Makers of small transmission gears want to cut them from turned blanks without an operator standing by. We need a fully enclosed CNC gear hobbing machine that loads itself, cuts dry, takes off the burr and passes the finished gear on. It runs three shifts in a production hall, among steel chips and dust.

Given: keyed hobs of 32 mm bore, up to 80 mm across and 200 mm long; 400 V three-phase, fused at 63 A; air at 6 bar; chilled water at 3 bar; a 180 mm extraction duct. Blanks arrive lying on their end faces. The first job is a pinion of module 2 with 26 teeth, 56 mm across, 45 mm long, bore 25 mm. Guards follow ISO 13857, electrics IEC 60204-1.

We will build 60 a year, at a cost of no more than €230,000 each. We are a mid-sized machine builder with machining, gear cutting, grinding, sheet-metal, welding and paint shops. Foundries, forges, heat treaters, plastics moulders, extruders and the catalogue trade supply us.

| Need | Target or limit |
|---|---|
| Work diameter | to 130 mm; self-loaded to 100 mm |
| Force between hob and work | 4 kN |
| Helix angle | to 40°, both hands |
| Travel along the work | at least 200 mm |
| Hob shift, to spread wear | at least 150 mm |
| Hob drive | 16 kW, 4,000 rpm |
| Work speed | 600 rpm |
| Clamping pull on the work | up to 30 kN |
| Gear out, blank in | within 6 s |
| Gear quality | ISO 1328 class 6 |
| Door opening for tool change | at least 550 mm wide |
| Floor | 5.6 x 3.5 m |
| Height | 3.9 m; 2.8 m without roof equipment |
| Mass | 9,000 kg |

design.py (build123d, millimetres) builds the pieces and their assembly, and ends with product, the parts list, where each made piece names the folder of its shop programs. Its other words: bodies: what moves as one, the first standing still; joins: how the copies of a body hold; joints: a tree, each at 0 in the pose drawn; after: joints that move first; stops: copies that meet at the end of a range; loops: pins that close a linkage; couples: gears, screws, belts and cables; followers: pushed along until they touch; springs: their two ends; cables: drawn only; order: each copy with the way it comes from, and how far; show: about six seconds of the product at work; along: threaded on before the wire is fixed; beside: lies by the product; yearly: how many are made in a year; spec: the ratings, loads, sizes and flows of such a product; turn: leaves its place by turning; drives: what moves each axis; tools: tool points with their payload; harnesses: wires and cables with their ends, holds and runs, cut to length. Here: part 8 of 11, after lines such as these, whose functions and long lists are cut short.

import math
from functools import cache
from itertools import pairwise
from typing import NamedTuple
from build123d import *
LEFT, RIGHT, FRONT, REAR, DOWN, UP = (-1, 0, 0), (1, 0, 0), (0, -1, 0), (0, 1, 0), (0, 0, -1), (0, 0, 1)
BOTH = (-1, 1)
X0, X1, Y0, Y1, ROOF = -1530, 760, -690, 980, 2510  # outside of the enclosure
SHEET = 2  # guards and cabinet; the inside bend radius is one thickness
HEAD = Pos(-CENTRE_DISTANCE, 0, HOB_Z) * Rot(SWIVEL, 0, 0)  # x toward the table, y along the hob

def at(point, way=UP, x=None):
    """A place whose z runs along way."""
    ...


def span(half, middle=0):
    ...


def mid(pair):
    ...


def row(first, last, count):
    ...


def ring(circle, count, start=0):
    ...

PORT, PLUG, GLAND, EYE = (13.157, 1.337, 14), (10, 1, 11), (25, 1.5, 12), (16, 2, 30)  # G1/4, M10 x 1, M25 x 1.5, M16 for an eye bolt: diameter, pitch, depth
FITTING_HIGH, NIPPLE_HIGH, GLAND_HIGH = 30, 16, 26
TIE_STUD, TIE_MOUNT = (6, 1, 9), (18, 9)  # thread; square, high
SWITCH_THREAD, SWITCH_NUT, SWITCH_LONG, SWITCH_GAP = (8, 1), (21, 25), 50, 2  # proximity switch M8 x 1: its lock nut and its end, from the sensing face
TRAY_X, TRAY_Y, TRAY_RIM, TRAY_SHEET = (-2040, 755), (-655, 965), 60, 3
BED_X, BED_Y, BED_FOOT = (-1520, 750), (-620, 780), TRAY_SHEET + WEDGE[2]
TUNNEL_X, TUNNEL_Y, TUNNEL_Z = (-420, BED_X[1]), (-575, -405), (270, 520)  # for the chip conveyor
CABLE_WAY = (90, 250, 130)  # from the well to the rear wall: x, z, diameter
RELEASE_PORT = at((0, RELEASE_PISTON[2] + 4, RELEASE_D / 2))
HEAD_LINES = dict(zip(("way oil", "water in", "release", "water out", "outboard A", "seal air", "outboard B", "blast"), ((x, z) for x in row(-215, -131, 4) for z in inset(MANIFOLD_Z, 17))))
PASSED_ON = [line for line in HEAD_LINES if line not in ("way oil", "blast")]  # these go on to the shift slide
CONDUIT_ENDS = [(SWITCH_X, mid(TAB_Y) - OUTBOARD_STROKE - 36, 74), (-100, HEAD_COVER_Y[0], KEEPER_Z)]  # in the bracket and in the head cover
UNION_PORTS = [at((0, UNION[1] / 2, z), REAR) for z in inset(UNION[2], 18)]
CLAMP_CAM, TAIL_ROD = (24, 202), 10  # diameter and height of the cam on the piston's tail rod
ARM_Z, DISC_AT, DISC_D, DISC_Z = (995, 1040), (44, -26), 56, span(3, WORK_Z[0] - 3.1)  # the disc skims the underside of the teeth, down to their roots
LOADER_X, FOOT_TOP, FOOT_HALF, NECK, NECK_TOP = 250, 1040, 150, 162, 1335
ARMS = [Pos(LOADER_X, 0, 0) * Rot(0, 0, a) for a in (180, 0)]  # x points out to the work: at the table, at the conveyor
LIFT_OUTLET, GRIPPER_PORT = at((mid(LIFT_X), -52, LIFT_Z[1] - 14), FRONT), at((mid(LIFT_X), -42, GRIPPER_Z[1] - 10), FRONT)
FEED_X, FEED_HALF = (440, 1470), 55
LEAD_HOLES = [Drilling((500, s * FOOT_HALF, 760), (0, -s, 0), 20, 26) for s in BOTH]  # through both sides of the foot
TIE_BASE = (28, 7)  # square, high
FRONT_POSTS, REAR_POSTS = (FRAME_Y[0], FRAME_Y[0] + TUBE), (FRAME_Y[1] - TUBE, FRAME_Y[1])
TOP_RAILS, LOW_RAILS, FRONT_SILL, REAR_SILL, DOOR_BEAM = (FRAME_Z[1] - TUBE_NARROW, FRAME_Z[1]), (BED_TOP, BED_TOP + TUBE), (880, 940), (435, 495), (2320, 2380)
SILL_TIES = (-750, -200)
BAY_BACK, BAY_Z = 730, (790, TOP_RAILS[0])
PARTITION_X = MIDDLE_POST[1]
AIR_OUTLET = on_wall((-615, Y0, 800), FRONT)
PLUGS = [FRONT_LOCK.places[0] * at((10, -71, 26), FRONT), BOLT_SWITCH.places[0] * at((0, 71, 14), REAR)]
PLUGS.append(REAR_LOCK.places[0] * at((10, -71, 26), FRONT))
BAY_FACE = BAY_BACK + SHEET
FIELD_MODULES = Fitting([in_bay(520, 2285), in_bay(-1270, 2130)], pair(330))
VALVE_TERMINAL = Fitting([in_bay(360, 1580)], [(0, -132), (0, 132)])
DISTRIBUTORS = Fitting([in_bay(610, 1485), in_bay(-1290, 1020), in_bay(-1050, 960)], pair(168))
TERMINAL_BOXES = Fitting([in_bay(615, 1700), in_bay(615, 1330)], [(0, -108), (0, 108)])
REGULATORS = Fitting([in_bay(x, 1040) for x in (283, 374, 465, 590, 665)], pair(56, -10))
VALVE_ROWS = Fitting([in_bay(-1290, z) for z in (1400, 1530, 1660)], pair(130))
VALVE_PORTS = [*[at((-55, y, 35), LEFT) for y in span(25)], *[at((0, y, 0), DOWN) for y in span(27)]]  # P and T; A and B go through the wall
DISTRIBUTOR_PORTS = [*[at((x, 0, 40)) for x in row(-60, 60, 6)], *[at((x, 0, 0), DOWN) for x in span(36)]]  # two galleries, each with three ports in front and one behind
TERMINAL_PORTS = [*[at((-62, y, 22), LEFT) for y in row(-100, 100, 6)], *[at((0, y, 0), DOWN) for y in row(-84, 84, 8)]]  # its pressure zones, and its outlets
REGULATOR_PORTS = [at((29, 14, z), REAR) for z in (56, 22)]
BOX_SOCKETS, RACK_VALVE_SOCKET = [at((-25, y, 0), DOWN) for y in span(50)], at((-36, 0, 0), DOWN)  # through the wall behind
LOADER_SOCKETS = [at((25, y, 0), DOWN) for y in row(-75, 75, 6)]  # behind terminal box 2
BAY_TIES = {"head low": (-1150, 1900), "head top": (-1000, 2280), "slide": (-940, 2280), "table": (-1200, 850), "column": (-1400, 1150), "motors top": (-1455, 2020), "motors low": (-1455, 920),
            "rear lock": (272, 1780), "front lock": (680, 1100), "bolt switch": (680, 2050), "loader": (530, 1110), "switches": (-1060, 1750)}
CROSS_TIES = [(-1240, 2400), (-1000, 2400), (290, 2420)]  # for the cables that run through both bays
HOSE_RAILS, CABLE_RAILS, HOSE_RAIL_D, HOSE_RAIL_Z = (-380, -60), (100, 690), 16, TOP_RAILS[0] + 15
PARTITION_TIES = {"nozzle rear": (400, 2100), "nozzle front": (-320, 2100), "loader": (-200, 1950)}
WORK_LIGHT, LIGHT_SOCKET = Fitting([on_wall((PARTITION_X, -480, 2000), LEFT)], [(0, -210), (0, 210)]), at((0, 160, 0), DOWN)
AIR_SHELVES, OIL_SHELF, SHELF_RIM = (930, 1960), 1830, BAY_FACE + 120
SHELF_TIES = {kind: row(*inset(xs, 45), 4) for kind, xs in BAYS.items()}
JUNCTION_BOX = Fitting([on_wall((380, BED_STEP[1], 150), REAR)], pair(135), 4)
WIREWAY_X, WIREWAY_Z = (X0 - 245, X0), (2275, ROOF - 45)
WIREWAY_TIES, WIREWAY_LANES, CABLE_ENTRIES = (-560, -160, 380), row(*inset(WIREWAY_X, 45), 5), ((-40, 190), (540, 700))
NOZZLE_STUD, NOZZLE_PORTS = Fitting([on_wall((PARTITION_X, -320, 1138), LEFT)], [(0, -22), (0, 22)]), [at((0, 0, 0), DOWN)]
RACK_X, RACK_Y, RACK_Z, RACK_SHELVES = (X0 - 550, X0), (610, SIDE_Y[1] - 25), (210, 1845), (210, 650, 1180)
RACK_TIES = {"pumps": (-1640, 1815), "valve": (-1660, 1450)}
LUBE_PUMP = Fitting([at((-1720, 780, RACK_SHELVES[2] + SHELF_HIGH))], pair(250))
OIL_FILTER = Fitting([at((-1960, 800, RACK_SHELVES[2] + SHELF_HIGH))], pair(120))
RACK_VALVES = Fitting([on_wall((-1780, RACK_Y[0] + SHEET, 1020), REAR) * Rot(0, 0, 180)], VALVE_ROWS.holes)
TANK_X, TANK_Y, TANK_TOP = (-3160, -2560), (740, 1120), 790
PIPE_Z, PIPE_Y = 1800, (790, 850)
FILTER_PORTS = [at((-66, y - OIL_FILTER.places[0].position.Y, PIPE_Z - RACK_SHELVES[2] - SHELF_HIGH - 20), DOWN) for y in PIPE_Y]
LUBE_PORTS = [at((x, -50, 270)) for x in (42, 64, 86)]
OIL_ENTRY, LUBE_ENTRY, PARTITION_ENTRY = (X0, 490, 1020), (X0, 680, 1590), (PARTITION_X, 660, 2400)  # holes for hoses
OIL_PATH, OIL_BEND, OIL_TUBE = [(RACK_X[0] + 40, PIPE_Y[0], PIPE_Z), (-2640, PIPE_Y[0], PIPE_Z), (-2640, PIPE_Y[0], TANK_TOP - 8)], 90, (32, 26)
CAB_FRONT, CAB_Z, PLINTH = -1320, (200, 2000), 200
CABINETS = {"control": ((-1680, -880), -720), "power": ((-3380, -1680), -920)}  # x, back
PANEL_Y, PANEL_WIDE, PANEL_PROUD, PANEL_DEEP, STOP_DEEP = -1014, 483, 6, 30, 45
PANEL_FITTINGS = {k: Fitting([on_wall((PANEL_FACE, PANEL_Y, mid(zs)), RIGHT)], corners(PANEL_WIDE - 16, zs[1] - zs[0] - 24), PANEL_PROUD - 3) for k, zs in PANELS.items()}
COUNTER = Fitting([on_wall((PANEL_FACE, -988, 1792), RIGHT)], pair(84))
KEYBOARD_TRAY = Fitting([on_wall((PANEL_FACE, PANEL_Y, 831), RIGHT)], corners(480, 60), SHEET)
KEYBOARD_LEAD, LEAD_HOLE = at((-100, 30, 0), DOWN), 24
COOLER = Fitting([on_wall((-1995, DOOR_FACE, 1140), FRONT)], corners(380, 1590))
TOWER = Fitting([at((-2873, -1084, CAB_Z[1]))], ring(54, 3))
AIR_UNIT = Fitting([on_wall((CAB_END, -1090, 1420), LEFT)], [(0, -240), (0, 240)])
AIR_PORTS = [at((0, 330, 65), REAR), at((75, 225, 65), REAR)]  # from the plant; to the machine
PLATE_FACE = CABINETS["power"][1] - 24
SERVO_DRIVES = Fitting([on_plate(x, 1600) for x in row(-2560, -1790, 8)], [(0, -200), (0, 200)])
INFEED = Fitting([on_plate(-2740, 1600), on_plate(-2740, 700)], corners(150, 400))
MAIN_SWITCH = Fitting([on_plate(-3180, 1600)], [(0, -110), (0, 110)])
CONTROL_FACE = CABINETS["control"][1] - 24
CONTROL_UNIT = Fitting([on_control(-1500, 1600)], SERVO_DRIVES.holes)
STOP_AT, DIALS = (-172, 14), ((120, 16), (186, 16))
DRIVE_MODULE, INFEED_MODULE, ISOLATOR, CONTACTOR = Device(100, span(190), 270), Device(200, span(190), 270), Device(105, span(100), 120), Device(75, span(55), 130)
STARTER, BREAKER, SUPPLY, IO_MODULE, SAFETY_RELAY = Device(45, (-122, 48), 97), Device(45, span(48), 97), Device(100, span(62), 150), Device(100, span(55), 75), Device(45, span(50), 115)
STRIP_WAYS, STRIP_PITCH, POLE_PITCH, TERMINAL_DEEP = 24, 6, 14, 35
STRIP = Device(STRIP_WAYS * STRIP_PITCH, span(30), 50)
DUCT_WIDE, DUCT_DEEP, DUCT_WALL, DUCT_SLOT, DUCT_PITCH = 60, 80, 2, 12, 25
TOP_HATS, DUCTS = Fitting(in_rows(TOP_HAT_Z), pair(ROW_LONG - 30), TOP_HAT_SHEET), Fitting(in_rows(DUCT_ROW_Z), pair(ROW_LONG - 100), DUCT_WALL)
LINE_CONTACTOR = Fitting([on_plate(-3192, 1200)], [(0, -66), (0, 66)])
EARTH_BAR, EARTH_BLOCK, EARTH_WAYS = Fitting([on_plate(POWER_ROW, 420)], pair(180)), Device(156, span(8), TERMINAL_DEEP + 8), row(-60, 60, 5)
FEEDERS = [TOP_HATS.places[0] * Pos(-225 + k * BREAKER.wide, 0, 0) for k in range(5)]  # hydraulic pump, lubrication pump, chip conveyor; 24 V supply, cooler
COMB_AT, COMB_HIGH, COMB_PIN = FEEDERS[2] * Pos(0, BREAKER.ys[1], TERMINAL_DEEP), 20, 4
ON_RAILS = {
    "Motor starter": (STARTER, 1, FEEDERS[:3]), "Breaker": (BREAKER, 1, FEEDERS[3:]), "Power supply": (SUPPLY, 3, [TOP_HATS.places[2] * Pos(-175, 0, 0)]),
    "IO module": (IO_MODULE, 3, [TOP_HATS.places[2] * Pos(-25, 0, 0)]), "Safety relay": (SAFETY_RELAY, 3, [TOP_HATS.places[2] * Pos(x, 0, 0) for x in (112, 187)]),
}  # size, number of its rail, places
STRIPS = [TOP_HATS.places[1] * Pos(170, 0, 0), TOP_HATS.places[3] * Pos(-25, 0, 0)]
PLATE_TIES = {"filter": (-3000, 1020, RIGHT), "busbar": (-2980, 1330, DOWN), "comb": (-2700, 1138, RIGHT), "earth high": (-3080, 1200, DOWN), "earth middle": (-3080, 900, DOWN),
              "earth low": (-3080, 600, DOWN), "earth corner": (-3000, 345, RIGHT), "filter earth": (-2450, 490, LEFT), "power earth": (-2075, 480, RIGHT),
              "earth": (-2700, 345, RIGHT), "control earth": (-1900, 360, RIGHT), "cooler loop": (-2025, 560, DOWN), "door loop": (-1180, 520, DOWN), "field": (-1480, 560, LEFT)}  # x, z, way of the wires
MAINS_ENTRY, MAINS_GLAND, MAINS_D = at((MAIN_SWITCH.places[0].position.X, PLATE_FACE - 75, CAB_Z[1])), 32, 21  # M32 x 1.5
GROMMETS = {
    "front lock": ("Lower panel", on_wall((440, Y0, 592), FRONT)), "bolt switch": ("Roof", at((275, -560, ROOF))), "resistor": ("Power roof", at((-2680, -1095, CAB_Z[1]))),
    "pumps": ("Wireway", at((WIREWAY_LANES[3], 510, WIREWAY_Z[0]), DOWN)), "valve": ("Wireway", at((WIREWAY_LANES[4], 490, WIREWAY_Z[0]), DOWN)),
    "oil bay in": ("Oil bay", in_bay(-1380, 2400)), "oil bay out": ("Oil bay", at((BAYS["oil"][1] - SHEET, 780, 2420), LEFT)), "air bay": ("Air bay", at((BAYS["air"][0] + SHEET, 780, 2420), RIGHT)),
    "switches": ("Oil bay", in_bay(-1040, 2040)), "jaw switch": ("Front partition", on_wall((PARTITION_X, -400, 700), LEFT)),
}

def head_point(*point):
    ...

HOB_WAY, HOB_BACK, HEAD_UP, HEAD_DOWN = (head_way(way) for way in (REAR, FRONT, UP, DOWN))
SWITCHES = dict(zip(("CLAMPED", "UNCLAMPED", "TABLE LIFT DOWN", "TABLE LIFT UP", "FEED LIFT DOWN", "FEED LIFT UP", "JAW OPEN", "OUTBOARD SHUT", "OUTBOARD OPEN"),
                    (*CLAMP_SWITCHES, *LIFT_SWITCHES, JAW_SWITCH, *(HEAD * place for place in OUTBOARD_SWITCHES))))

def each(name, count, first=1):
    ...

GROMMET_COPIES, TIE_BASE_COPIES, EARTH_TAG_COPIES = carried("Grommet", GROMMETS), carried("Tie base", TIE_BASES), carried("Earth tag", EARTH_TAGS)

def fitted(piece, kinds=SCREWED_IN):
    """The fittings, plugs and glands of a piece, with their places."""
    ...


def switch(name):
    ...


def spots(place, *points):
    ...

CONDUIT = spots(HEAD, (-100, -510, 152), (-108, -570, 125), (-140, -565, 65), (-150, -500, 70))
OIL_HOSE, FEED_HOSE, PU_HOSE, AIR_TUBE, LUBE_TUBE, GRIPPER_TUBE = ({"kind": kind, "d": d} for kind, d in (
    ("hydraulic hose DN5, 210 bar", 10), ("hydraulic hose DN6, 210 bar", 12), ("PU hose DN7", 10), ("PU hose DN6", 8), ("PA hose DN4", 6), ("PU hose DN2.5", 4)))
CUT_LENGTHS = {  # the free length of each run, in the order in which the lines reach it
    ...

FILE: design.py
    "Control earth": [335, 1180], "Cooler cable": [135, 720, 285, 130, 230], "Control supply": [260], "Relay supply": [310, 375, 305], "Field supply wires": [350], "Panel supply wires": [435],
    "Rack valve wires": [285], "Guard lock wires": [310], "Guard loop wires": [470], "Stop loop wires": [365], "IO bus": [410],
    "Cabinet control wires": [200, 1025, 270, 330, 605, 375, 525, 675, 335, 290, 365, 245, 395, 195, 385, 1005, 190, 260], "Panel cables": [195, 800, 910, 1050, 940, 210, 815, 185, 235],
    "Machine panel supply": [210], "Machine panel bus": [175], "Button cable": [305], "Keyboard lead": [730], "Counter lead": [480],
    "Pump cables": [1140, 1475, 415, 560, 690, 805, 595, 400, 1090, 345],
    "Field cables": [190, 1810, 690, 415, 560, 695, 370, 285, 350, 230, 250, 570, 785, 820, 260, 205, 1025, 510, 400, 285, 410, 305],
    "Valve leads": [460, 80, 430, 415, 375, 375, 295, 340, 240, 315, 165, 300, 110], "Air bay leads": [595, 605, 290, 550, 305, 500, 355, 455, 455, 415, 525, 380, 300], "Feed box lead": [335, 650],
    "Feed motor lead": [650], "Feed sensor lead": [700], "Chip conveyor cable": [510, 695, 320], "Front lines": [820, 805, 660, 600, 670, 910, 430],
    "Rear lock cable": [810, 475], "Roof lines": [1190, 1010, 350, 835, 695], "Loader box lead": [415, 685],
    "Table lift down lead": [195, 1450], "Table lift up lead": [225, 1510], "Feed lift down lead": [250, 1445], "Feed lift up lead": [275, 1525], "Jaw open lead": [305, 2100, 255],
}


def lead_end(copy, place, high=NIPPLE_HIGH, by="fitting", **words):
    return {"on": copy, "by": by, "at": list((place * Pos(0, 0, high)).position), "out": list(place.z_axis.direction), **words}


def unit_ends(name, places, ports):
    return [[lead_end(f"{name}-{k + 1}", place * port) for port in ports] for k, place in enumerate(places)]


def fitting_ends(piece):
    return [lead_end(copy, place, FITTING_HIGH) for copy, place in fitted(piece, [PORT]).items()]


def plant_end(y):
    """The plant's lines come in under the rack."""
    return {"by": "open", "at": [TRAY_X[0] - 110, y, 110], "out": list(RIGHT)}


def off(end, far, *shift):
    """A point in front of an end."""
    return tuple(Vector(end["at"]) + Vector(end["out"]) * far + Vector(*shift))


def tie(copy, point, way):
    return {"tie": copy, "at": list(point), "along": list(way)}


def bay_tie(name, radius):
    x, z = BAY_TIES[name]
    return tie("Oil bay-1" if x < 0 else "Air bay-1", (x, BAY_BACK - radius, z), UP)


def partition_tie(name, radius):
    y, z = PARTITION_TIES[name]
    return tie("Front partition-1" if y < 0 else "Rear partition-1", (PARTITION_X + SHEET + radius, y, z), UP)


def rail_tie(k, y, radius, side=DOWN):
    return tie(f"Hose rail-{k}", Vector(HOSE_RAILS[k - 1], y, HOSE_RAIL_Z) + Vector(side) * (HOSE_RAIL_D / 2 + radius), FRONT)


def trunk_tie(k, x, radius, side=DOWN):
    return tie(f"Cable rail-{k}", Vector(x, CABLE_RAILS[k - 1], HOSE_RAIL_Z) + Vector(side) * (HOSE_RAIL_D / 2 + radius), RIGHT)


def head_tie(piece, radius):
    [(mount, seat)] = fitted(piece, [TIE_STUD]).items()
    return tie(mount, (seat * Pos(0, 0, TIE_MOUNT[1] + radius)).position, HOB_WAY)


def in_bed(y, x, z):
    return CABLE_WAY[0] + x, y, CABLE_WAY[1] + z


def on_bench(end):
    """Connected before the table unit is lowered into the bed."""
    return end | {"after": end.get("drawn", end["on"])}


def harness(name, *lines, **words):
    """From lines (hose, cable or wires; end; points, ducts, conduits and holds; end); lines share the run between two holds."""
    nodes, runs, count = [], {}, {}

    def key(node):
        if node not in nodes:
            nodes.append(node)
        return f"{'e' if 'out' in node else 't'}{nodes.index(node) + 1}"

    for _, start, *way in lines:
        points, laid = [], words
        for step in way:
            if isinstance(step, dict):
                run = key(start), key(step)
                runs.setdefault(run, (points, laid))
                start, points, laid, count[run] = step, [], words, count.get(run, 0) + 1
            elif isinstance(step, str):
                laid = {"cover": step} if "conduit" in step else {"in": step, "dressed": True}
            else:
                points.append(list(step))
    lengths = CUT_LENGTHS.get(name, [0] * len(runs))
    return {"name": name, "ends": {key(n): n for n in nodes if "out" in n}, "holds": {key(n): n for n in nodes if "along" in n},
            "runs": [{"via": [a, long, *points, b], **laid, **({"cover": "ties"} if count[a, b] > 2 else {})} for ((a, b), (points, laid)), long in zip(runs.items(), lengths, strict=True)],
            "cables": [kind | {"from": key(way[0]), "to": key(way[-1])} for kind, *way in lines if "kind" in kind],
            "wires": [[net, f"{key(way[0])}.{a}", f"{key(way[-1])}.{b}", *rest] for kind, *way in lines for net, a, b, *rest in kind.get("wires", [])]}


def through_grommet(use, *heights):
    """Points on the axis of a grommet."""
    return spots(GROMMETS[use][1], *((0, 0, z) for z in heights))


def socket(copy, place, by="M12 5"):
    return lead_end(copy, place, 0, by, fitted_in_place=True, keyed="label")


def module_socket(k, x, y, by="M12 5"):
    return socket(f"Field module-{k}", FIELD_MODULES.places[k - 1] * Pos(x, y, 67), by)


def oil_bay_input(x, y):
    """From a socket of field module 2 to behind the bay."""
    end = module_socket(2, x, y)
    return end, off(end, 80, 35, 0, -10), *through_grommet("switches", 25, -25)


def switch_line(name, *way):
    """The lead of a proximity switch, from its socket on."""
    return cord(0.14, 3, 0.02, [*supply("FIELD"), name], "sensor robot cable, grey"), *way, lead_end(switch(name), SWITCHES[name], SWITCH_LONG, "lead")

def lay_hoses():
    (clamp, release, outboard), [shut_off] = unit_ends("Valve row", VALVE_ROWS.places, VALVE_PORTS), unit_ends("Rack valve", RACK_VALVES.places, VALVE_PORTS)
    air, oil, water = unit_ends("Distributor", DISTRIBUTORS.places, DISTRIBUTOR_PORTS)
    regulators = unit_ends("Regulator", REGULATORS.places, REGULATOR_PORTS)
    [terminal], [pump] = unit_ends("Valve terminal", VALVE_TERMINAL.places, TERMINAL_PORTS), unit_ends("Lube pump", LUBE_PUMP.places, LUBE_PORTS)
    [strainer], [[nozzle]] = unit_ends("Oil filter", OIL_FILTER.places, FILTER_PORTS), unit_ends("Air nozzle", NOZZLE_STUD.places, NOZZLE_PORTS)
    [union], table, slide, [column], shift = unit_ends("Rotary union", [Location()], UNION_PORTS), *map(fitting_ends, ("Table housing", "Axial slide", "Column", "Shift slide"))
    head, passed, valves = dict(zip(HEAD_LINES, fitting_ends("Manifold"))), dict(zip(PASSED_ON, fitting_ends("Manifold")[len(HEAD_LINES):])), terminal[6:]
    kinds = {line: PU_HOSE if "water" in line else AIR_TUBE if line in ("seal air", "blast") else LUBE_TUBE if line == "way oil" else OIL_HOSE for line in HEAD_LINES}
    lube = [(pump[k], off(pump[k], 70 - 8 * k, 20, -20, 0), (*LUBE_ENTRY[:2], LUBE_ENTRY[2] + 10 - 10 * k)) for k in range(3)]
    behind = lambda port, z: (port, off(port, 60, 20, 0, z))

    for k, (name, s) in enumerate(zip(("pressure", "return"), BOTH)):
        yield harness(f"Filter {name} hose", (FEED_HOSE, strainer[k], off(strainer[k], 560, 0, 25 * s, 0), off(shut_off[k], 90, 0, 20, 10), shut_off[k]))
        yield harness(f"Bay {name} hose", (FEED_HOSE, shut_off[2 + k], off(shut_off[2 + k], 80, 40, 0, 0), (*OIL_ENTRY[:2], OIL_ENTRY[2] - 10 * s), off(oil[6 + k], 130, -30, 0, 0), oil[6 + k]))
        yield harness(f"Chiller {name} hose", (PU_HOSE, plant_end(850 + 10 * s), (-1300, 850 + 10 * s, 110), (-1036 - 15 * s, 865, 380), (-1036 - 15 * s, 865, BAY_Z[0]),
                                               off(water[1 + 3 * k], 55, 0, 0, -30), water[1 + 3 * k]))
        for n, valve in enumerate((clamp, release, outboard)):
            outlet = oil[3 * k + 2 - n]
            yield harness(f"Valve {name} hose {n + 1}", (OIL_HOSE, outlet, off(outlet, 45, 0, 0, 40), (-1150 + 30 * n + 15 * k, 810 + 20 * k, 1270), off(valve[k], 50 + 20 * n + 10 * k, 0, 5, -35), valve[k]))

    inlet = lead_end("Air unit-1", AIR_UNIT.places[0] * AIR_PORTS[0])
    yield harness("Plant air hose", (PU_HOSE, {"by": "open", "at": list(off(inlet, 650)), "out": list(DOWN)}, inlet))
    yield harness("Pilot air tube", (AIR_TUBE, air[5], off(air[5], 30, -25, 0, 25), off(terminal[5], 50, 0, 30, -40), terminal[5]))
    for k, (inlet, outlet) in enumerate(regulators):
        yield harness(f"Regulator tube {k + 1}", (AIR_TUBE, air[4 - k], off(air[4 - k], 40, 0, 0, -40), off(inlet, 140, 0, 35, 0), inlet))
        yield harness(f"Terminal tube {k + 1}", (AIR_TUBE, outlet, off(outlet, 100, -10 * k, 15, 0), off(terminal[k], 35 + 12 * k, 0, 5, -45), terminal[k])) | {"after": "Regulator-1"}
    for k, port in enumerate(fitting_ends("Column foot")):
        yield harness(f"Loader tube {k + 1}", (AIR_TUBE, valves[4 - k], off(valves[4 - k], 90, 20, 0, -25), (560 - 12 * k, 500, 1250 - 15 * k), (700 - 15 * k, 280, 1040), off(port, 85 - 15 * k, 0, 40, 0), port))
    for k, ([outlet], [inlet]) in enumerate(zip(unit_ends("Lift cylinder", ARMS, [LIFT_OUTLET]), unit_ends("Gripper", ARMS, [GRIPPER_PORT]))):
        yield harness(f"Gripper tube {k + 1}", (GRIPPER_TUBE, outlet, off(outlet, 45, 0, 0, -65), inlet))
    yield harness("Nozzle tube", (AIR_TUBE, valves[5], off(valves[5], 120, -40, 0, 60), partition_tie("nozzle rear", 5), (PARTITION_X + 12, 40, 2400), partition_tie("nozzle front", 5), off(nozzle, 45, 0, 0, 50), nozzle))

    sill = [tie("Rear sill-1", (x, REAR_POSTS[0] - 13, mid(REAR_SILL)), RIGHT) for x in SILL_TIES]
    yield harness("Table hoses",
                  *[(OIL_HOSE, *behind(clamp[2 + k], -60), bay_tie("table", 10), (-1130, 760, 670), (-950, 870, 520), *sill, in_bed(720, -15, 15 * k - 40), in_bed(260, -30, 15 * k - 20), on_bench(union[k])) for k in (0, 1)],
                  *[(PU_HOSE, water[3 * k], off(water[3 * k], 40, 0, 0, -35), (-1022 - 28 * k, 835, BAY_Z[0]), (-960, 870, 560), *sill, in_bed(720, 15, 15 * k - 40), in_bed(200, 25, 15 * k - 10),
                     off(table[k], 110, -15, 15, 0), on_bench(table[k])) for k in (0, 1)],
                  *[switch_line(name, *oil_bay_input(-136, y), bay_tie("switches", 3.5), (-1170, 715, 1100), bay_tie("table", 10), *sill, in_bed(720, 8 * s, -52), in_bed(220, 8 * s - 10, -50), (90 * s, 45, CLAMP_CAM[1]))
                    for name, y, s in (("CLAMPED", -42, 1), ("UNCLAMPED", -14, -1))])
    yield harness("Table air tube", (AIR_TUBE, *behind(valves[0], -60), (330, 700, 780), (290, 790, 550), in_bed(830, 90, 90), in_bed(730, 20, 35), in_bed(600, 10, 25), in_bed(200, 0, 10), (125, 0, 255), (70, -145, 290), on_bench(table[2])))

    yield harness("Column oil tube", (LUBE_TUBE, *lube[2], (-1420, 700, 1500), bay_tie("column", 4), (-1400, 620, 800), (-1370, 360, 720), column))
    up = (bay_tie("slide", 8), (-800, 680, 2400), (-480, 620, 2440), rail_tie(1, 480, 8))
    yield harness("Slide hoses", (OIL_HOSE, *behind(release[2], 40), *up, (-380, 340, 2300), (-380, 330, 1850), slide[0]), (LUBE_TUBE, *lube[1], (-1250, 610, 1700), *up, (-390, 360, 2300), (-400, 400, 1850), slide[1]))

    rail, up = [rail_tie(2, y, 16) for y in (450, -130)], (bay_tie("head low", 15), bay_tie("head top", 15), (-900, 700, 2425), trunk_tie(2, -640, 15), (-380, 685, 2445), (-150, 630, 2450))
    sources = {"way oil": (*lube[0], (-1300, 640, 1760), *up), "water in": (*behind(water[6], 60), *up), "water out": (*behind(water[7], 60), *up), "release": (*behind(release[3], 30), *up),
               "outboard A": (*behind(outboard[2], 20), *up), "outboard B": (*behind(outboard[3], 20), *up),
               **{line: (*behind(valves[6 + k], 60), (340, 660, 2250), (*PARTITION_ENTRY[:2], PARTITION_ENTRY[2] + 6 - 12 * k), (30, 610, 2445)) for k, line in enumerate(("seal air", "blast"))}}
    bracket, cover = ({"by": copy, "at": list(head_point(x, y + 1, z)), "along": list(way)} for copy, (x, y, z), way in zip(("Switch bracket-1", "Head cover-1"), CONDUIT_ENDS, (HOB_WAY, HOB_BACK)))
    conduit = (head_tie("Swivel head", 16), *spots(HEAD, (-160, -65, 200), (-125, -60, 192), (-112, -130, 192), (-104, -395, 190)), cover, "grey conduit 10", *CONDUIT, bracket)
    yield harness("Head hoses", *[(kinds[line], *sources[line], *rail, (-75, -330, 2330), (-170, -400, 1900), (-245, -380, 1450), head_tie("Swivel head", 16), port) for line, port in head.items()],
                  *[switch_line(name, *oil_bay_input(x, 14), (-1075, 690, 1870), (-1125, 705, 1830), *up, *rail, *conduit, *spots(SWITCHES[name], (aside, -12, SWITCH_LONG + 13)))
                    for name, x, aside in (("OUTBOARD SHUT", -136, 6), ("OUTBOARD OPEN", -114, 0))])
    users = dict(zip(("water in", "water out", "seal air", "outboard A", "outboard B", "release"), [*shift, lead_end("Release unit-1", HEAD * RELEASE_PORT)]))
    for line, user in users.items():
        yield harness(f"Head {line} hose", (kinds[line], passed[line], off(passed[line], 130, *(Vector(HEAD_UP) * 40)), off(user, 150, *(Vector(HOB_WAY) * 30 + Vector(LEFT) * 25)), user))


HOOD_ENTRIES = [(-1870, -1070), (-1825, -1070), (-1780, -1070), (-1760, -1015), (-1560, -1070)]  # where the bundle of each lane leaves the cabinet
PHASES, CORE_COLOURS = ("L1", "L2", "L3"), ("brown", "black", "grey", "white", "blue", "pink", "red", "violet")
BUS, PATCH = {"kind": "Cat5e industrial Ethernet cable, green", "d": 6.5, "amps": 0.1}, {"kind": "Cat5e patch cable, green", "d": 5, "amps": 0.1}
ABOVE, BELOW = 1, -1


def wireway(lane, radius, count=2):
    x = WIREWAY_LANES[lane]
    return [breakout((*HOOD_ENTRIES[lane], CAB_Z[1] + 60), UP), (x - 90 * (lane < 4), -930, 2290), (x - 10, -720, 2330),
            *(tie("Wireway-1", (x, y, WIREWAY_Z[0] + SHEET + radius), REAR) for y in WIREWAY_TIES[:count])]


def breakout(point, way):
    return {"at": list(point), "along": list(way)}


def base_tie(use, radius, way):
    base, _, place = TIE_BASE_COPIES[use]
    return tie(base, (place * Pos(0, 0, TIE_BASE[1] + radius)).position, way)


def cord(mm2, d, amps, nets, sort="cable, grey"):
    return {"kind": f"{len(nets)}x{mm2:g} {sort}", "d": d,
            "cores": [[net, str(pin), str(pin), *(("green-yellow", 0) if net == "PE" else (CORE_COLOURS[pin - 1], amps))] for pin, net in enumerate(nets, 1)]}


def singles(mm2, amps, nets, colour="black", first=1):
    """Black for power, blue for 24 V (IEC 60204-1)."""
    return {"wires": [[net, pin, pin, *((f"{mm2:g} mm2 green-yellow", 0) if net == "PE" else (f"{mm2:g} mm2 {colour} 600 V", amps))] for pin, net in enumerate(nets, first)]}


def phases(name):
    return [f"{name} {phase}" for phase in PHASES]


def supply(name):
    return [f"+24V {name}", "0V"]


def channels(name):
    return [f"{name} {terminal}" for terminal in (11, 12, 21, 22)]


def terminals(copy, place, size):
    """Gives the ends on the upper and the lower face of a unit in the cabinet."""
    def end(side, x=0, deep=TERMINAL_DEEP, pitch=5, by="ferrule"):
        return lead_end(copy, place * at((x, size.ys[side == ABOVE], deep), (0, side, 0)), 0, by, row=list(RIGHT), **({"pitch": pitch} if by == "ferrule" else {}))
    return end


def rail_terminals(name):
    size, _, places = ON_RAILS[name]
    return [terminals(f"{name}-{k}", place, size) for k, place in enumerate(places, 1)]


def strip_end(k, side, first, count):
    return terminals(f"Terminal strip-{k}", STRIPS[k - 1], STRIP)(side, (first - 1 + (count - STRIP_WAYS) / 2) * STRIP_PITCH, 25, STRIP_PITCH)


def earth_end(way, side):
    return terminals("Earth bar-1", EARTH_BAR.places[0], EARTH_BLOCK)(side, EARTH_WAYS[way - 1])


def in_duct(k, x, y=0, deep=TERMINAL_DEEP):
    return spots(DUCTS.places[k - 1], (x, y, deep))[0]


def through_slot(k, end, y=0, deep=TERMINAL_DEEP):
    """From an end into a duct, by the nearest slot."""
    x, side, _ = (DUCTS.places[k - 1].inverse() * Pos(*end["at"])).position
    return [in_duct(k, round(x / DUCT_PITCH) * DUCT_PITCH, v, deep) for v in (math.copysign(DUCT_WIDE / 2 + 15, side), y)]


def ducted(k, start, end, y=0, deep=TERMINAL_DEEP):
    along = [f"Wiring duct-{k}"] * (abs(start["at"][0] - end["at"][0]) > 2.5 * DUCT_WIDE)  # the others only cross it
    return start, *along, *dict.fromkeys([*through_slot(k, start, y, deep), *through_slot(k, end, y, deep)[::-1]]), end


def over_plate(deep, *points):
    return [(x, PLATE_FACE - deep, z) for x, z in points]


def plate_tie(name, radius):
    x, z, way = PLATE_TIES[name]
    plate, face = ("Power", PLATE_FACE) if x < CABINETS["power"][0][1] else ("Control", CONTROL_FACE)
    return tie(f"{plate} plate-1", (x, face - radius, z), way)


def feeder_cable(k, sort="cable, black"):
    """From the terminal strip, where the wires of a breaker or motor starter end."""
    return cord(1.5, 8, FEED_AMPS[k], [*phases(FEEDS[k]), "PE"], sort), strip_end(1, BELOW, 4 * k + 1, 4)


FEEDS = ("PUMP", "LUBE", "CHIPS", "SUPPLY", "COOLER")
FEED_AMPS = (4.7, 0.3, 0.4, 1.7, 3)
RACK_VALVE_NETS, GUARD_NETS, FEED_NETS = ["OIL ON", "OIL DUMP", "0V"], ["UNLOCK", "0V", *channels("GUARDS")], [*supply("FIELD"), "FEED RUN", "FEED PART"]
SOCKET_ROW = row(-114, 136, 6)  # of a field module
CONTROL_WAYS = {"field": (1, 2), "rack valve": (3, 3), "guards": (7, 6), "stop": (15, 4), "panels": (20, 2), "door earth": (23, 1), "earth": (24, 1)}  # first terminal, number
control_way = lambda name, side=BELOW: strip_end(2, side, *CONTROL_WAYS[name])
main_switch, line_contactor, control_unit = (terminals(f"{name}-1", unit.places[0], size) for name, unit, size in (
    ("Main switch", MAIN_SWITCH, ISOLATOR), ("Line contactor", LINE_CONTACTOR, CONTACTOR), ("Control unit", CONTROL_UNIT, DRIVE_MODULE)))
infeed, line_filter = (terminals(f"Infeed-{k}", place, INFEED_MODULE) for k, place in enumerate(INFEED.places, 1))
[power_supply], [io_module], (stop_relay, guard_relay) = map(rail_terminals, ("Power supply", "IO module", "Safety relay"))


def lay_power():
    """400 V from the plant to the drives and the feeders, and the earth wires."""
    gland = {"by": "Mains gland-1", "at": list((MAINS_ENTRY * Pos(0, 0, 15)).position), "along": list(DOWN)}
    plant = {"by": "open", "at": list((MAINS_ENTRY * Pos(0, 0, 450)).position), "out": list(DOWN)}
    yield harness("Mains cable", (cord(16, MAINS_D, 45, [*phases("MAINS"), "PE"], "cable, black"), plant, gland, main_switch(ABOVE, 0, 75, 24)))
    yield harness("Contactor wires", (singles(16, 36, PHASES), main_switch(BELOW, -12, 75, 24), line_contactor(ABOVE, 0, 75, 24)), dressed=True)
    yield harness("Filter wires", (singles(16, 36, phases("LINE")), line_contactor(BELOW, 0, 75, 24), *over_plate(75, (-3192, 1020)), plate_tie("filter", 8), *over_plate(75, (-2790, 1020)),
                                   line_filter(ABOVE, -50, 75, 20)), dressed=True)
    yield harness("Infeed wires", (singles(16, 36, [*phases("INFEED"), "PE"]), line_filter(ABOVE, 50, 150, 20), infeed(BELOW, 50, 150, 20)), dressed=True)
    comb = lead_end("Busbar-1", COMB_AT * at((-len(FEEDERS) * BREAKER.wide / 2, COMB_HIGH / 2, 0), LEFT), 0, "ferrule", pitch=12, row=list(FRONT))
    yield harness("Busbar wires", (singles(16, sum(FEED_AMPS), PHASES), main_switch(BELOW, -12, TERMINAL_DEEP, 24),
                                   *over_plate(TERMINAL_DEEP, (-3192, 1410), (-2980, 1410)), plate_tie("busbar", 8), *over_plate(8, (-2980, 1138)), plate_tie("comb", 8), comb), dressed=True) | {"after": "Busbar-1"}
    for k, feeder in enumerate(rail_terminals("Motor starter") + rail_terminals("Breaker")):
        yield harness(f"Feeder wires {k + 1}", (singles(1.5, FEED_AMPS[k], phases(FEEDS[k])), *ducted(2, feeder(BELOW, 0, 65, POLE_PITCH), strip_end(1, ABOVE, 4 * k + 1, 3), 7 * k - 14, 28 + 9 * (k % 2))),
                      dressed=True) | {"after": "Busbar-1"}
    feed = power_supply(BELOW, 0, 115, 7.5)
    yield harness("Supply cable", (*feeder_cable(3), (-2040, -1020, 600), (-1680, -1080, 620), (-1520, -920, 750), off(feed, 120), feed))
    resistor = lead_end("Resistor-1", GROMMETS["resistor"][1] * at((0, 0, 65), DOWN), 0, "lead")
    yield harness("Resistor cable", (cord(4, 11, 7, ["BRAKE R1", "BRAKE R2", "PE"], "screened cable, orange"), infeed(ABOVE, 60, 150, 12), resistor))

    modules = [("Infeed-1", INFEED.places[0] * Pos(50, 0, 0)), *zip(each("Servo drive", 8), SERVO_DRIVES.places)]
    links = [lead_end(copy, place * Pos(0, 120, 0), DRIVE_MODULE.deep, "ferrule", pitch=12, row=list(DOWN)) for copy, place in modules]  # double terminals
    yield harness("Drive link", *[(kind, a, off(a, 70), off(b, 70), b) for a, b in pairwise(links)
                                  for kind in (singles(16, 40, ["DC+", "DC-", "PE"]), singles(2.5, 12, supply("DRIVES"), "blue", 4))], dressed=True)
    for k, neighbours in enumerate(pairwise(modules), 1):
        a, b = (lead_end(copy, place * Pos(x, -100, 0), DRIVE_MODULE.deep - 10, "RJ45", row=list(UP)) for (copy, place), x in zip(neighbours, (18, -18)))
        yield harness(f"Drive bus {k}", (PATCH, a, off(a, 70, (b["at"][0] - a["at"][0]) / 2, 0, 0), b))

    yield harness("Mains earth", (singles(16, 0, ["PE"]), main_switch(BELOW, 36, 15), *over_plate(8, (-3144, 1370), (-3080, 1310)), *(plate_tie(f"earth {n}", 4) for n in ("high", "middle", "low")),
                                  *over_plate(4, (-3080, 345)), plate_tie("earth corner", 4), plate_tie("earth", 4), *over_plate(TERMINAL_DEEP, (-2310, 345)), earth_end(1, BELOW)), dressed=True) | {"after": "Busbar-1"}
    yield harness("Filter earth", (singles(16, 0, ["PE"]), earth_end(1, ABOVE), *over_plate(TERMINAL_DEEP, (-2310, 490)), plate_tie("filter earth", 4),
                                   *over_plate(TERMINAL_DEEP, (-2580, 440), (-2680, 440)), line_filter(BELOW, 60)), dressed=True)
    yield harness("Power earth", (singles(4, 0, ["PE"]), earth_end(5, ABOVE), *over_plate(TERMINAL_DEEP, (-2190, 480)), plate_tie("power earth", 2.5),
                                  *over_plate(TERMINAL_DEEP, (-1960, 480), (-1960, 630), (-2011, 650)), strip_end(1, BELOW, STRIP_WAYS, 1)), dressed=True)
    yield harness("Control earth", (singles(4, 0, ["PE"]), earth_end(5, BELOW), *over_plate(TERMINAL_DEEP, (-2190, 360)), plate_tie("control earth", 3), (-1730, -1050, 530), (-1630, -1050, 530), (-1600, -800, 480),
                                    (-1236, -800, 480), off(control_way("earth"), 80), control_way("earth")), dressed=True)

    loop = plate_tie("cooler loop", 6), (-2000, -1030, 400), (-1880, -1200, 340), (-1815, -1290, 420), base_tie("cooler", 6, UP)
    socket = lead_end("Cooler-1", COOLER.places[0] * at((80, -400, 0), DOWN), 0, "pluggable 5.08 4", row=list(UP))
    yield harness("Cooler cable", (*feeder_cable(4, "flex cable, black"), *loop, (-1840, -1280, 690), off(socket, 65, 30, 0, -5), socket),
                  (singles(4, 0, ["PE"]), strip_end(1, BELOW, 21, 1), *loop, earth_tag("cooler")))


def earth_tag(door):
    tag, _, place = EARTH_TAG_COPIES[door]
    return lead_end(tag, place * at((0, -13, 6.6), FRONT), 0, "spade 6.3", row=list(place.x_axis.direction))


def lay_control():
    """24 V, bus and safety circuits in the cabinet and on the operator's door."""
    blue = lambda nets, amps=0.2, mm2=0.75: singles(mm2, amps, nets, "blue")
    yield harness("Control supply", (blue(supply("CNC"), 4, 1.5), *ducted(3, power_supply(ABOVE, -25, 68), control_unit(BELOW, 20, 68), 0, 68)), dressed=True)
    users = power_supply(ABOVE, 25, 20), io_module(ABOVE, -25, 20), stop_relay(ABOVE, -12, 20), guard_relay(ABOVE, -12, 20)
    yield harness("Relay supply", *[(blue(supply("IO"), 6, 1.5), *ducted(3, a, b, -8, 20)) for a, b in pairwise(users)], dressed=True)
    first, _ = CONTROL_WAYS["guards"]
    for name, kind, start, end, y, deep in (
            ("Field supply", blue(supply("FIELD"), 10, 2.5), power_supply(BELOW, -25), control_way("field", ABOVE), -10, 25),
            ("Panel supply", blue(supply("PANELS"), 3, 1.5), power_supply(BELOW, 25), control_way("panels", ABOVE), 0, 55),
            ("Rack valve", blue(RACK_VALVE_NETS, 1.3), io_module(BELOW, -25), control_way("rack valve", ABOVE), 0, 25),
            ("Guard lock", blue(GUARD_NETS[:2], 0.6), io_module(BELOW, 25), strip_end(2, ABOVE, first, 2), 10, 25),
            ("Guard loop", blue(GUARD_NETS[2:], 0.05), guard_relay(BELOW, -12), strip_end(2, ABOVE, first + 2, 4), 0, 40),
            ("Stop loop", blue(channels("STOP"), 0.05), stop_relay(BELOW, -12), control_way("stop", ABOVE), -10, 25)):
        yield harness(f"{name} wires", (kind, *ducted(4, start, end, y, deep)), dressed=True) | {"after": "Busbar-1"}
    a, b = control_unit(BELOW, 25, 170, by="RJ45"), lead_end("IO module-1", ON_RAILS["IO module"][2][0], IO_MODULE.deep, "RJ45", row=list(RIGHT))
    yield harness("IO bus", (PATCH, a, off(a, 120, 40, 0, 0), off(b, 85, -10, 0, 45), b))

    across = (breakout(in_duct(3, -270, 0, 45), LEFT), (-1630, -800, 1260), (-1630, -1060, 1260), (-1820, -1060, 1260), in_duct(1, 330, 0, 45), breakout(in_duct(1, -60, 0, 45), LEFT))
    onward = *across, "Wiring duct-1", breakout(in_duct(1, -330, 0, 45), LEFT)
    leave = lambda start, y, deep=45: (start, *["Wiring duct-3"] * (start["on"] != "Control unit-1"), *through_slot(3, start, y, deep))
    rise = lambda end: (off(end, 150), end)
    tower, coil = lead_end("Tower pole-1", TOWER.places[0] * at((0, 0, 0), DOWN), 0, "lead"), line_contactor(ABOVE, 25, 110)
    coils = [starter(ABOVE, 0, 70) for starter in rail_terminals("Motor starter")]
    yield harness("Cabinet control wires",
                  (blue(supply("DRIVES"), 12, 2.5), *leave(power_supply(ABOVE, 0, 45), -6), *onward, *rise(infeed(BELOW, -30, 45))),
                  (blue(["ENABLE", "0V"]), *leave(guard_relay(ABOVE, 13, 45), 12), *onward, *rise(infeed(BELOW, -70, 45))),
                  (blue(["LINE ON", "0V"]), *leave(stop_relay(ABOVE, 13, 45), 6), *onward, *over_plate(110, (-3000, 1260), (-3060, 1320)), off(coil, 65), coil),
                  *[(blue([f"{FEEDS[k]} ON", "0V"]), *leave(io_module(ABOVE, 25 * k - 25, 55), 5 * k - 5, 55), *across, *through_slot(1, end, 0, 66)[::-1], end) for k, end in enumerate(coils)],
                  (cord(0.5, 5.5, 0.1, ["GREEN", "AMBER", "RED", "0V"]), *leave(io_module(ABOVE, 25, 32), 5, 32), *onward, (-2873, -1084, 1300), tower),
                  (PATCH, *leave(control_unit(BELOW, 20, 40, by="RJ45"), 0, 40), *onward, *rise(infeed(BELOW, 20, 45, by="RJ45"))), dressed=True)

    def behind(kind, x, y, by, **words):
        copy = {"screen": "Operator", "machine": "Machine", "buttons": "Button"}[kind] + " panel-1"
        return lead_end(copy, PANEL_FITTINGS[kind].places[0] * at((x, y, 0), DOWN), PANEL_DEEP, by, row=list(REAR), **words)

    reach = lambda end, far=70, down=50: (off(end, far, 0, 0, -down), end)
    stop = lead_end("Stop collar-1", PANEL_FITTINGS["machine"].places[0] * at((*STOP_AT, 0), DOWN), STOP_DEEP, "ferrule", pitch=5, row=list(REAR))
    loop = plate_tie("door loop", 7), (-1160, -790, 370), (-1030, -890, 300), (-910, -945, 430), base_tie("panel", 8, UP)
    yield harness("Panel cables",
                  (cord(1, 6, 3, supply("PANELS"), "flex cable, grey"), control_way("panels"), *loop, (-945, -900, 900), *reach(behind("screen", 130, -90, "pluggable 5.08 2"), 60)),
                  (PATCH, control_unit(BELOW, -25, 220, by="RJ45"), (-1480, -960, 1000), (-1230, -850, 700), *loop, (-990, -940, 900), *reach(behind("screen", 80, -90, "RJ45"), 100, 80)),
                  (cord(0.5, 5.5, 0.05, channels("STOP"), "flex cable, yellow"), control_way("stop"), *loop, (-930, -1060, 900), *reach(stop, 55)),
                  (singles(4, 0, ["PE"]), control_way("door earth"), *loop, earth_tag("panel")))
    keyboard = lead_end("Keyboard-1", KEYBOARD_TRAY.places[0] * KEYBOARD_LEAD, -SHEET, "lead")
    counter = lead_end("Counter-1", COUNTER.places[0] * at((0, 0, 0), DOWN), 0, "lead")
    for name, kind, low, high, far in (
            ("Machine panel supply", cord(1, 6, 1, supply("PANELS")), behind("machine", 190, 0, "pluggable 5.08 2"), behind("screen", 190, -90, "pluggable 5.08 2"), 60),
            ("Machine panel bus", PATCH, behind("machine", -40, 20, "RJ45"), behind("screen", -40, -90, "RJ45"), 65),
            ("Button cable", {"kind": "D-sub cable 25-way, grey", "d": 8, "amps": 0.5}, behind("buttons", 20, 0, "D-sub 25"), behind("machine", 20, -20, "D-sub 25"), 95),
            ("Keyboard lead", {"kind": "USB cable", "d": 4, "amps": 0.1}, keyboard, behind("screen", -100, -90, "USB-A"), 70),
            ("Counter lead", cord(0.34, 4.5, 0.1, [*supply("PANELS"), "COUNT"]), behind("machine", 25, 35, "pluggable 3.81 3"), counter, 55)):
        yield harness(name, (kind, low, off(low, far, 0, 0, 45), *reach(high, far, 45)))

def lay_field_cables():
    """From the cabinet to the pumps and the bays, and on to valves, pressure switches, conveyors and guard switches."""
    box_top = lambda k, x, by="M12 8": socket(f"Terminal box-{k}", TERMINAL_BOXES.places[k - 1] * at((x, 98, 35), REAR), by)
    box_rear = lambda k, n, by: socket(f"Terminal box-{k}", TERMINAL_BOXES.places[k - 1] * BOX_SOCKETS[n], by)
    box_front = lambda k, x: socket(f"Terminal box-{k}", TERMINAL_BOXES.places[k - 1] * Pos(x, 60, 60))
    arrive = lambda end, far, up: (off(end, far, 0, 0, up), end)
    shelf = lambda copy, x, z, radius: tie(copy, (x, SHELF_RIM + radius, z + 20), DOWN)
    rack = lambda use, y: tie("Rack-1", (RACK_TIES[use][0], RACK_Y[0] + y, RACK_TIES[use][1]), DOWN)
    (air_left, _, air_middle, air_right), (oil_left, *_) = SHELF_TIES.values()

    drop = base_tie("riser", 7, UP), (-1705, -995, 1800), (*HOOD_ENTRIES[3], CAB_Z[1]), *wireway(3, 7, 3)[1:], (WIREWAY_LANES[3], 460, 2335), *through_grommet("pumps", -20, 40), (-1635, 615, 1950), rack("pumps", SHEET + 7)
    riser = lambda k: ((-2090 + 20 * k, -1010, 600 + 15 * k), (-1800, -1010, 640 + 15 * k), (-1705, -995, 900))
    pipe_ties = [tie("Oil pipe-1", (x, PIPE_Y[0] - OIL_TUBE[0] / 2 - 4, z), way) for x, z, way in ((-2300, PIPE_Z, LEFT), (OIL_PATH[1][0], 1500, DOWN))]
    yield harness("Pump cables",
                  (*feeder_cable(0), *riser(0), *drop, (-1700, 635, 1730), (-1930, 670, 1830), (-2080, 730, 1870), pipe_ties[0], (-2590, 765, 1760), pipe_ties[1],
                   socket("Power pack-1", at((TANK_X[1] + 45, 720, 1097)), "M12 power")),
                  (*feeder_cable(1), *riser(1), *drop, (-1650, 630, 1620), socket("Lube pump-1", LUBE_PUMP.places[0] * at((-30, -55, 360), FRONT), "M12 power"))) | {"after": "Resistor-1"}

    up = plate_tie("field", 7), (-1600, -830, 600), (-1640, -1130, 950), (-1620, -1130, 1650)
    trunk, crossing = wireway(4, 9, 3), [tie("Oil bay-1" if x < 0 else "Air bay-1", (x, BAY_FACE + 7.5, z), RIGHT) for x, z in CROSS_TIES]
    oil_bay = *trunk, (-1570, 490, 2360), (X0, 575, 2400), (-1420, 630, 2400), *through_grommet("oil bay in", -30, 20), (-1330, 790, 2400), crossing[0]
    air_bay = crossing[1], *through_grommet("oil bay out", 20, -40), base_tie("beam", 8, RIGHT), *through_grommet("air bay", -40, 20), crossing[2]
    feed, valve = cord(1.5, 7, 10, [*supply("FIELD"), "PE"], "cable, black"), socket("Rack valve-1", RACK_VALVES.places[0] * RACK_VALVE_SOCKET)
    yield harness("Field cables",
                  (feed, control_way("field"), *up, *oil_bay, (-1160, 800, 2350), *arrive(module_socket(2, -86, 42, "M12 power"), 90, 50)),
                  (BUS, control_unit(ABOVE, 0, 240, by="RJ45"), *oil_bay, (-1180, 800, 2350), *arrive(module_socket(2, -64, 42), 85, 50)),
                  (cord(0.5, 7, 0.6, GUARD_NETS, "cable, yellow"), control_way("guards"), *up, *oil_bay, *air_bay, (600, 830, 2400), (690, 880, 2250), shelf("Air shelf-2", air_right + 3, AIR_SHELVES[1], 4),
                   *arrive(socket("Terminal box-1", TERMINAL_BOXES.places[0] * Pos(-25, 60, 60), "M12 8"), 85, 50)),
                  (cord(0.5, 5.5, 1.3, RACK_VALVE_NETS), control_way("rack valve"), *up, *trunk, (WIREWAY_LANES[4], 455, 2320), *through_grommet("valve", -15, 40), (-1640, 590, 1800), rack("valve", -3),
                   *arrive(valve, 75, 60)),
                  *[(kind, *arrive(module_socket(2, -x, 42, by), 90, 50)[::-1], (-1110, 810, 2370), *air_bay, (520 - x - 20, 830, 2420), *arrive(module_socket(1, x, 42, by), 90, 40))
                    for kind, x, by in ((cord(1.5, 7, 5, [*supply("FIELD"), "PE"], "cable, black"), 136, "M12 power"), (BUS, 114, "M12 5"))]) | {"after": "Resistor-1"}

    lead = lambda name, amps: cord(0.34, 4.5, amps, [*supply("FIELD"), name], "sensor cable, orange")
    hang_from = lambda k, x: arrive(module_socket(k, x, -14), 75, -45)[::-1]
    solenoids = [socket(f"Valve row-{k}", place * at((115, y, 122), RIGHT), "M8 3") for k, place in enumerate(VALVE_ROWS.places, 1) for y in span(27)]
    yield harness("Valve leads", *[(lead(f"VALVE {k}", 1.3), *hang_from(2, x), shelf("Oil shelf-1", oil_left, OIL_SHELF, 7), breakout((-1455, 864, 1775), DOWN), *arrive(end, 55, 25))
                                   for k, (x, end) in enumerate(zip(SOCKET_ROW, solenoids), 1)])
    held, fan = shelf("Air shelf-2", air_left, AIR_SHELVES[1], 7), breakout((290, 880, 1400), DOWN)
    switches = [socket(f"Regulator-{k}", place * at((0, 77, 45), REAR), "M8 3") for k, place in enumerate(REGULATORS.places, 1)]
    yield harness("Air bay leads", *[(lead(f"PRESSURE {k}", 0.05), *hang_from(1, x), held, fan, off(end, 110, -15, 45, 0), end) for k, (x, end) in enumerate(zip(SOCKET_ROW, switches), 1)],
                  (lead("VALVE LINK", 0.8), *hang_from(1, SOCKET_ROW[-1]), held, socket("Valve terminal-1", VALVE_TERMINAL.places[0] * at((35, 120, 24), REAR))))
    yield harness("Feed box lead", (cord(0.75, 6, 2.5, FEED_NETS, "cable, orange"), *arrive(module_socket(1, -136, -42), 75, -45)[::-1], shelf("Air shelf-2", air_middle, AIR_SHELVES[1], 3), (590, 890, 1600),
                                    *arrive(box_front(2, -25), 85, 50)))
    *inputs, light = (socket("Terminal box-2", TERMINAL_BOXES.places[1] * place, "M8 3") for place in LOADER_SOCKETS)
    loader, (x, _, z) = [name for name in SWITCHES if "LIFT" in name or "JAW" in name], LEAD_HOLES[0].start
    to_jaw = ((x, -FOOT_HALF - 40, z), (380, -380, 705), *through_grommet("jaw switch", -20, 20), (120, -410, 790), (70, -360, 1000), tie("Deburring arm-1", (103, -260, ARM_Z[1] + 1.5), REAR),
              (100, -120, 1050), (88, -54, 1052))
    for name, end, beside, (u, v) in zip(loader, inputs, row(-7, 7, len(loader)), ring(7, len(loader))):
        held = tie("Air bay-1", Vector(bay_tie("loader", 1.5)["at"]) + Vector(beside, 0, 0), UP)
        in_foot = [Vector(p) + Vector(u, 0, v) for p in ((520, 660, 860), (x, FOOT_HALF + 60, z), (x, FOOT_HALF - 60, z))]
        in_neck = [Vector(p) + Vector(u, v, 0) for p in ((420, 20, 850), (270, 0, 965), (LOADER_X, 0, FOOT_TOP + 40))]
        yield harness(f"{name.capitalize()} lead", switch_line(name, *arrive(end, 55, -30)[::-1], held, *in_foot, *(to_jaw if "JAW" in name else in_neck)))
    yield harness("Loader box lead", (cord(0.25, 5, 0.02, loader, "sensor cable, orange"), *arrive(module_socket(1, -86, -42), 75, -45)[::-1], shelf("Air shelf-2", SHELF_TIES["air"][1], AIR_SHELVES[1], 2.5),
                                      (500, 890, 1600), *arrive(box_front(2, 25), 85, 50)))
    for n, (name, nets, amps) in enumerate((("Feed motor lead", FEED_NETS[:3], 2.5), ("Feed sensor lead", [*FEED_NETS[:2], FEED_NETS[3]], 0.1))):
        start, end = box_rear(2, n, "M12 5"), socket("Feed conveyor-1", at((660 + 40 * n, FEED_HALF, FOOT_TOP + 60), REAR))
        yield harness(name, (cord(0.75, 6, amps, nets), start, (end["at"][0], 380, 1170 + 50 * n), end))
    start, end = socket("Junction box-1", JUNCTION_BOX.places[0] * at((-58, 0, 45), LEFT), "M12 power"), socket("Chip conveyor-1", at((BED_X[1] + 5, mid(TUNNEL_Y) + 50, 310), RIGHT), "M12 power")
    mounts = [tie(mount, (seat * Pos(0, 0, TIE_MOUNT[1] + 4)).position, FRONT) for mount, seat in fitted("Bed", [TIE_STUD]).items()]
    yield harness("Chip conveyor cable", (feeder_cable(2)[0], start, (700, 745, 180), (775, 690, 195), *mounts, end | {"exit": list(REAR)}))

    def guard(switch, k, nets):
        """The contacts of the three switches lie in series in terminal box 1."""
        return cord(0.5, 7, 0.3, nets, "cable, yellow"), lead_end(switch, PLUGS[k - 1], 70, "M17 6", drawn=f"Switch plug-{k}", keyed="colour")

    side = (620, -560, 680), base_tie("low front", 6.5, REAR), base_tie("low rear", 6.5, REAR), (715, 620, 750), bay_tie("front lock", 6.5)
    outlet, spare = lead_end("Air outlet-1", AIR_OUTLET * at((0, 0, -12), DOWN), 0), lead_end("Distributor-1", DISTRIBUTORS.places[0] * DISTRIBUTOR_PORTS[6])
    yield harness("Front lines",
                  (*guard("Guard lock-2", 1, [*GUARD_NETS[:2], *channels("FRONT")]), (262, -716, 672), (330, -718, 635), (405, -735, 602), *through_grommet("front lock", 15, -15), (450, -645, 640), *side,
                   *arrive(box_rear(1, 0, "M12 8"), 80, -60)),
                  (AIR_TUBE, outlet, off(outlet, 50, 50, 0, 10), base_tie("sill", 4, RIGHT), (300, -655, 820), *side, *arrive(spare, 45, -50)))
    overhead = (690, -220, 2440), base_tie("top", 5.5, REAR), (720, 500, 2420), (690, 700, 2250), bay_tie("bolt switch", 5.5)
    lamp = socket("Work light-1", WORK_LIGHT.places[0] * LIGHT_SOCKET, "M8 3")
    yield harness("Roof lines",
                  (*guard("Bolt switch-1", 2, channels("SERVICE")), (190, -704, 2550), (215, -660, 2595), (262, -585, 2580), *through_grommet("bolt switch", 20, -20), (340, -510, 2420), *overhead,
                   *arrive(box_rear(1, 1, "M12 8"), 80, 60)),
                  (cord(0.34, 4.5, 0.5, supply("FIELD")), lamp, off(lamp, 70, 0, 10, 50), *overhead, (690, 700, 1850), *arrive(light, 55, 40)))
    x, z = BAY_TIES["rear lock"]
    yield harness("Rear lock cable", (*guard("Guard lock-1", 3, [*GUARD_NETS[:2], *channels("REAR")]), (70, 1005, 1450), (160, 1005, 1395), (215, 950, 1400), (235, 820, 1480),
                                      tie("Air bay-1", (x, BAY_FACE + 4, z), UP), (320, 745, 1900), (480, 750, 1920), off(box_top(1, 25), 100, -25, 0, 0), box_top(1, 25)))


def motor_cables(axis, mm2, d, amps, brake):
    """Orange for power, green for the encoder (DESINA)."""
    power = [("U", "brown", amps), ("V", "black", amps), ("W", "grey", amps), ("PE", "green-yellow", 0), *[("BRAKE+", "white 0.5 mm2", 0.8), ("BRAKE-", "blue 0.5 mm2", 0.8)] * brake]
    signal = [("TX+", "yellow", 0.02), ("TX-", "green", 0.02), ("RX+", "pink", 0.02), ("RX-", "blue", 0.02), ("SUPPLY", "red", 0.2), ("GROUND", "black", 0.2)]
    cores = lambda nets: [[net if net == "PE" else f"{axis} {net}", str(pin), str(pin), colour, load] for pin, (net, colour, load) in enumerate(nets, 1)]
    return [{"kind": f"4x{mm2:g} screened robot cable, orange", "d": d, "cores": cores(power)}, {"kind": "6x0.25 screened robot cable, twisted pairs, green", "d": 7, "cores": cores(signal)}]
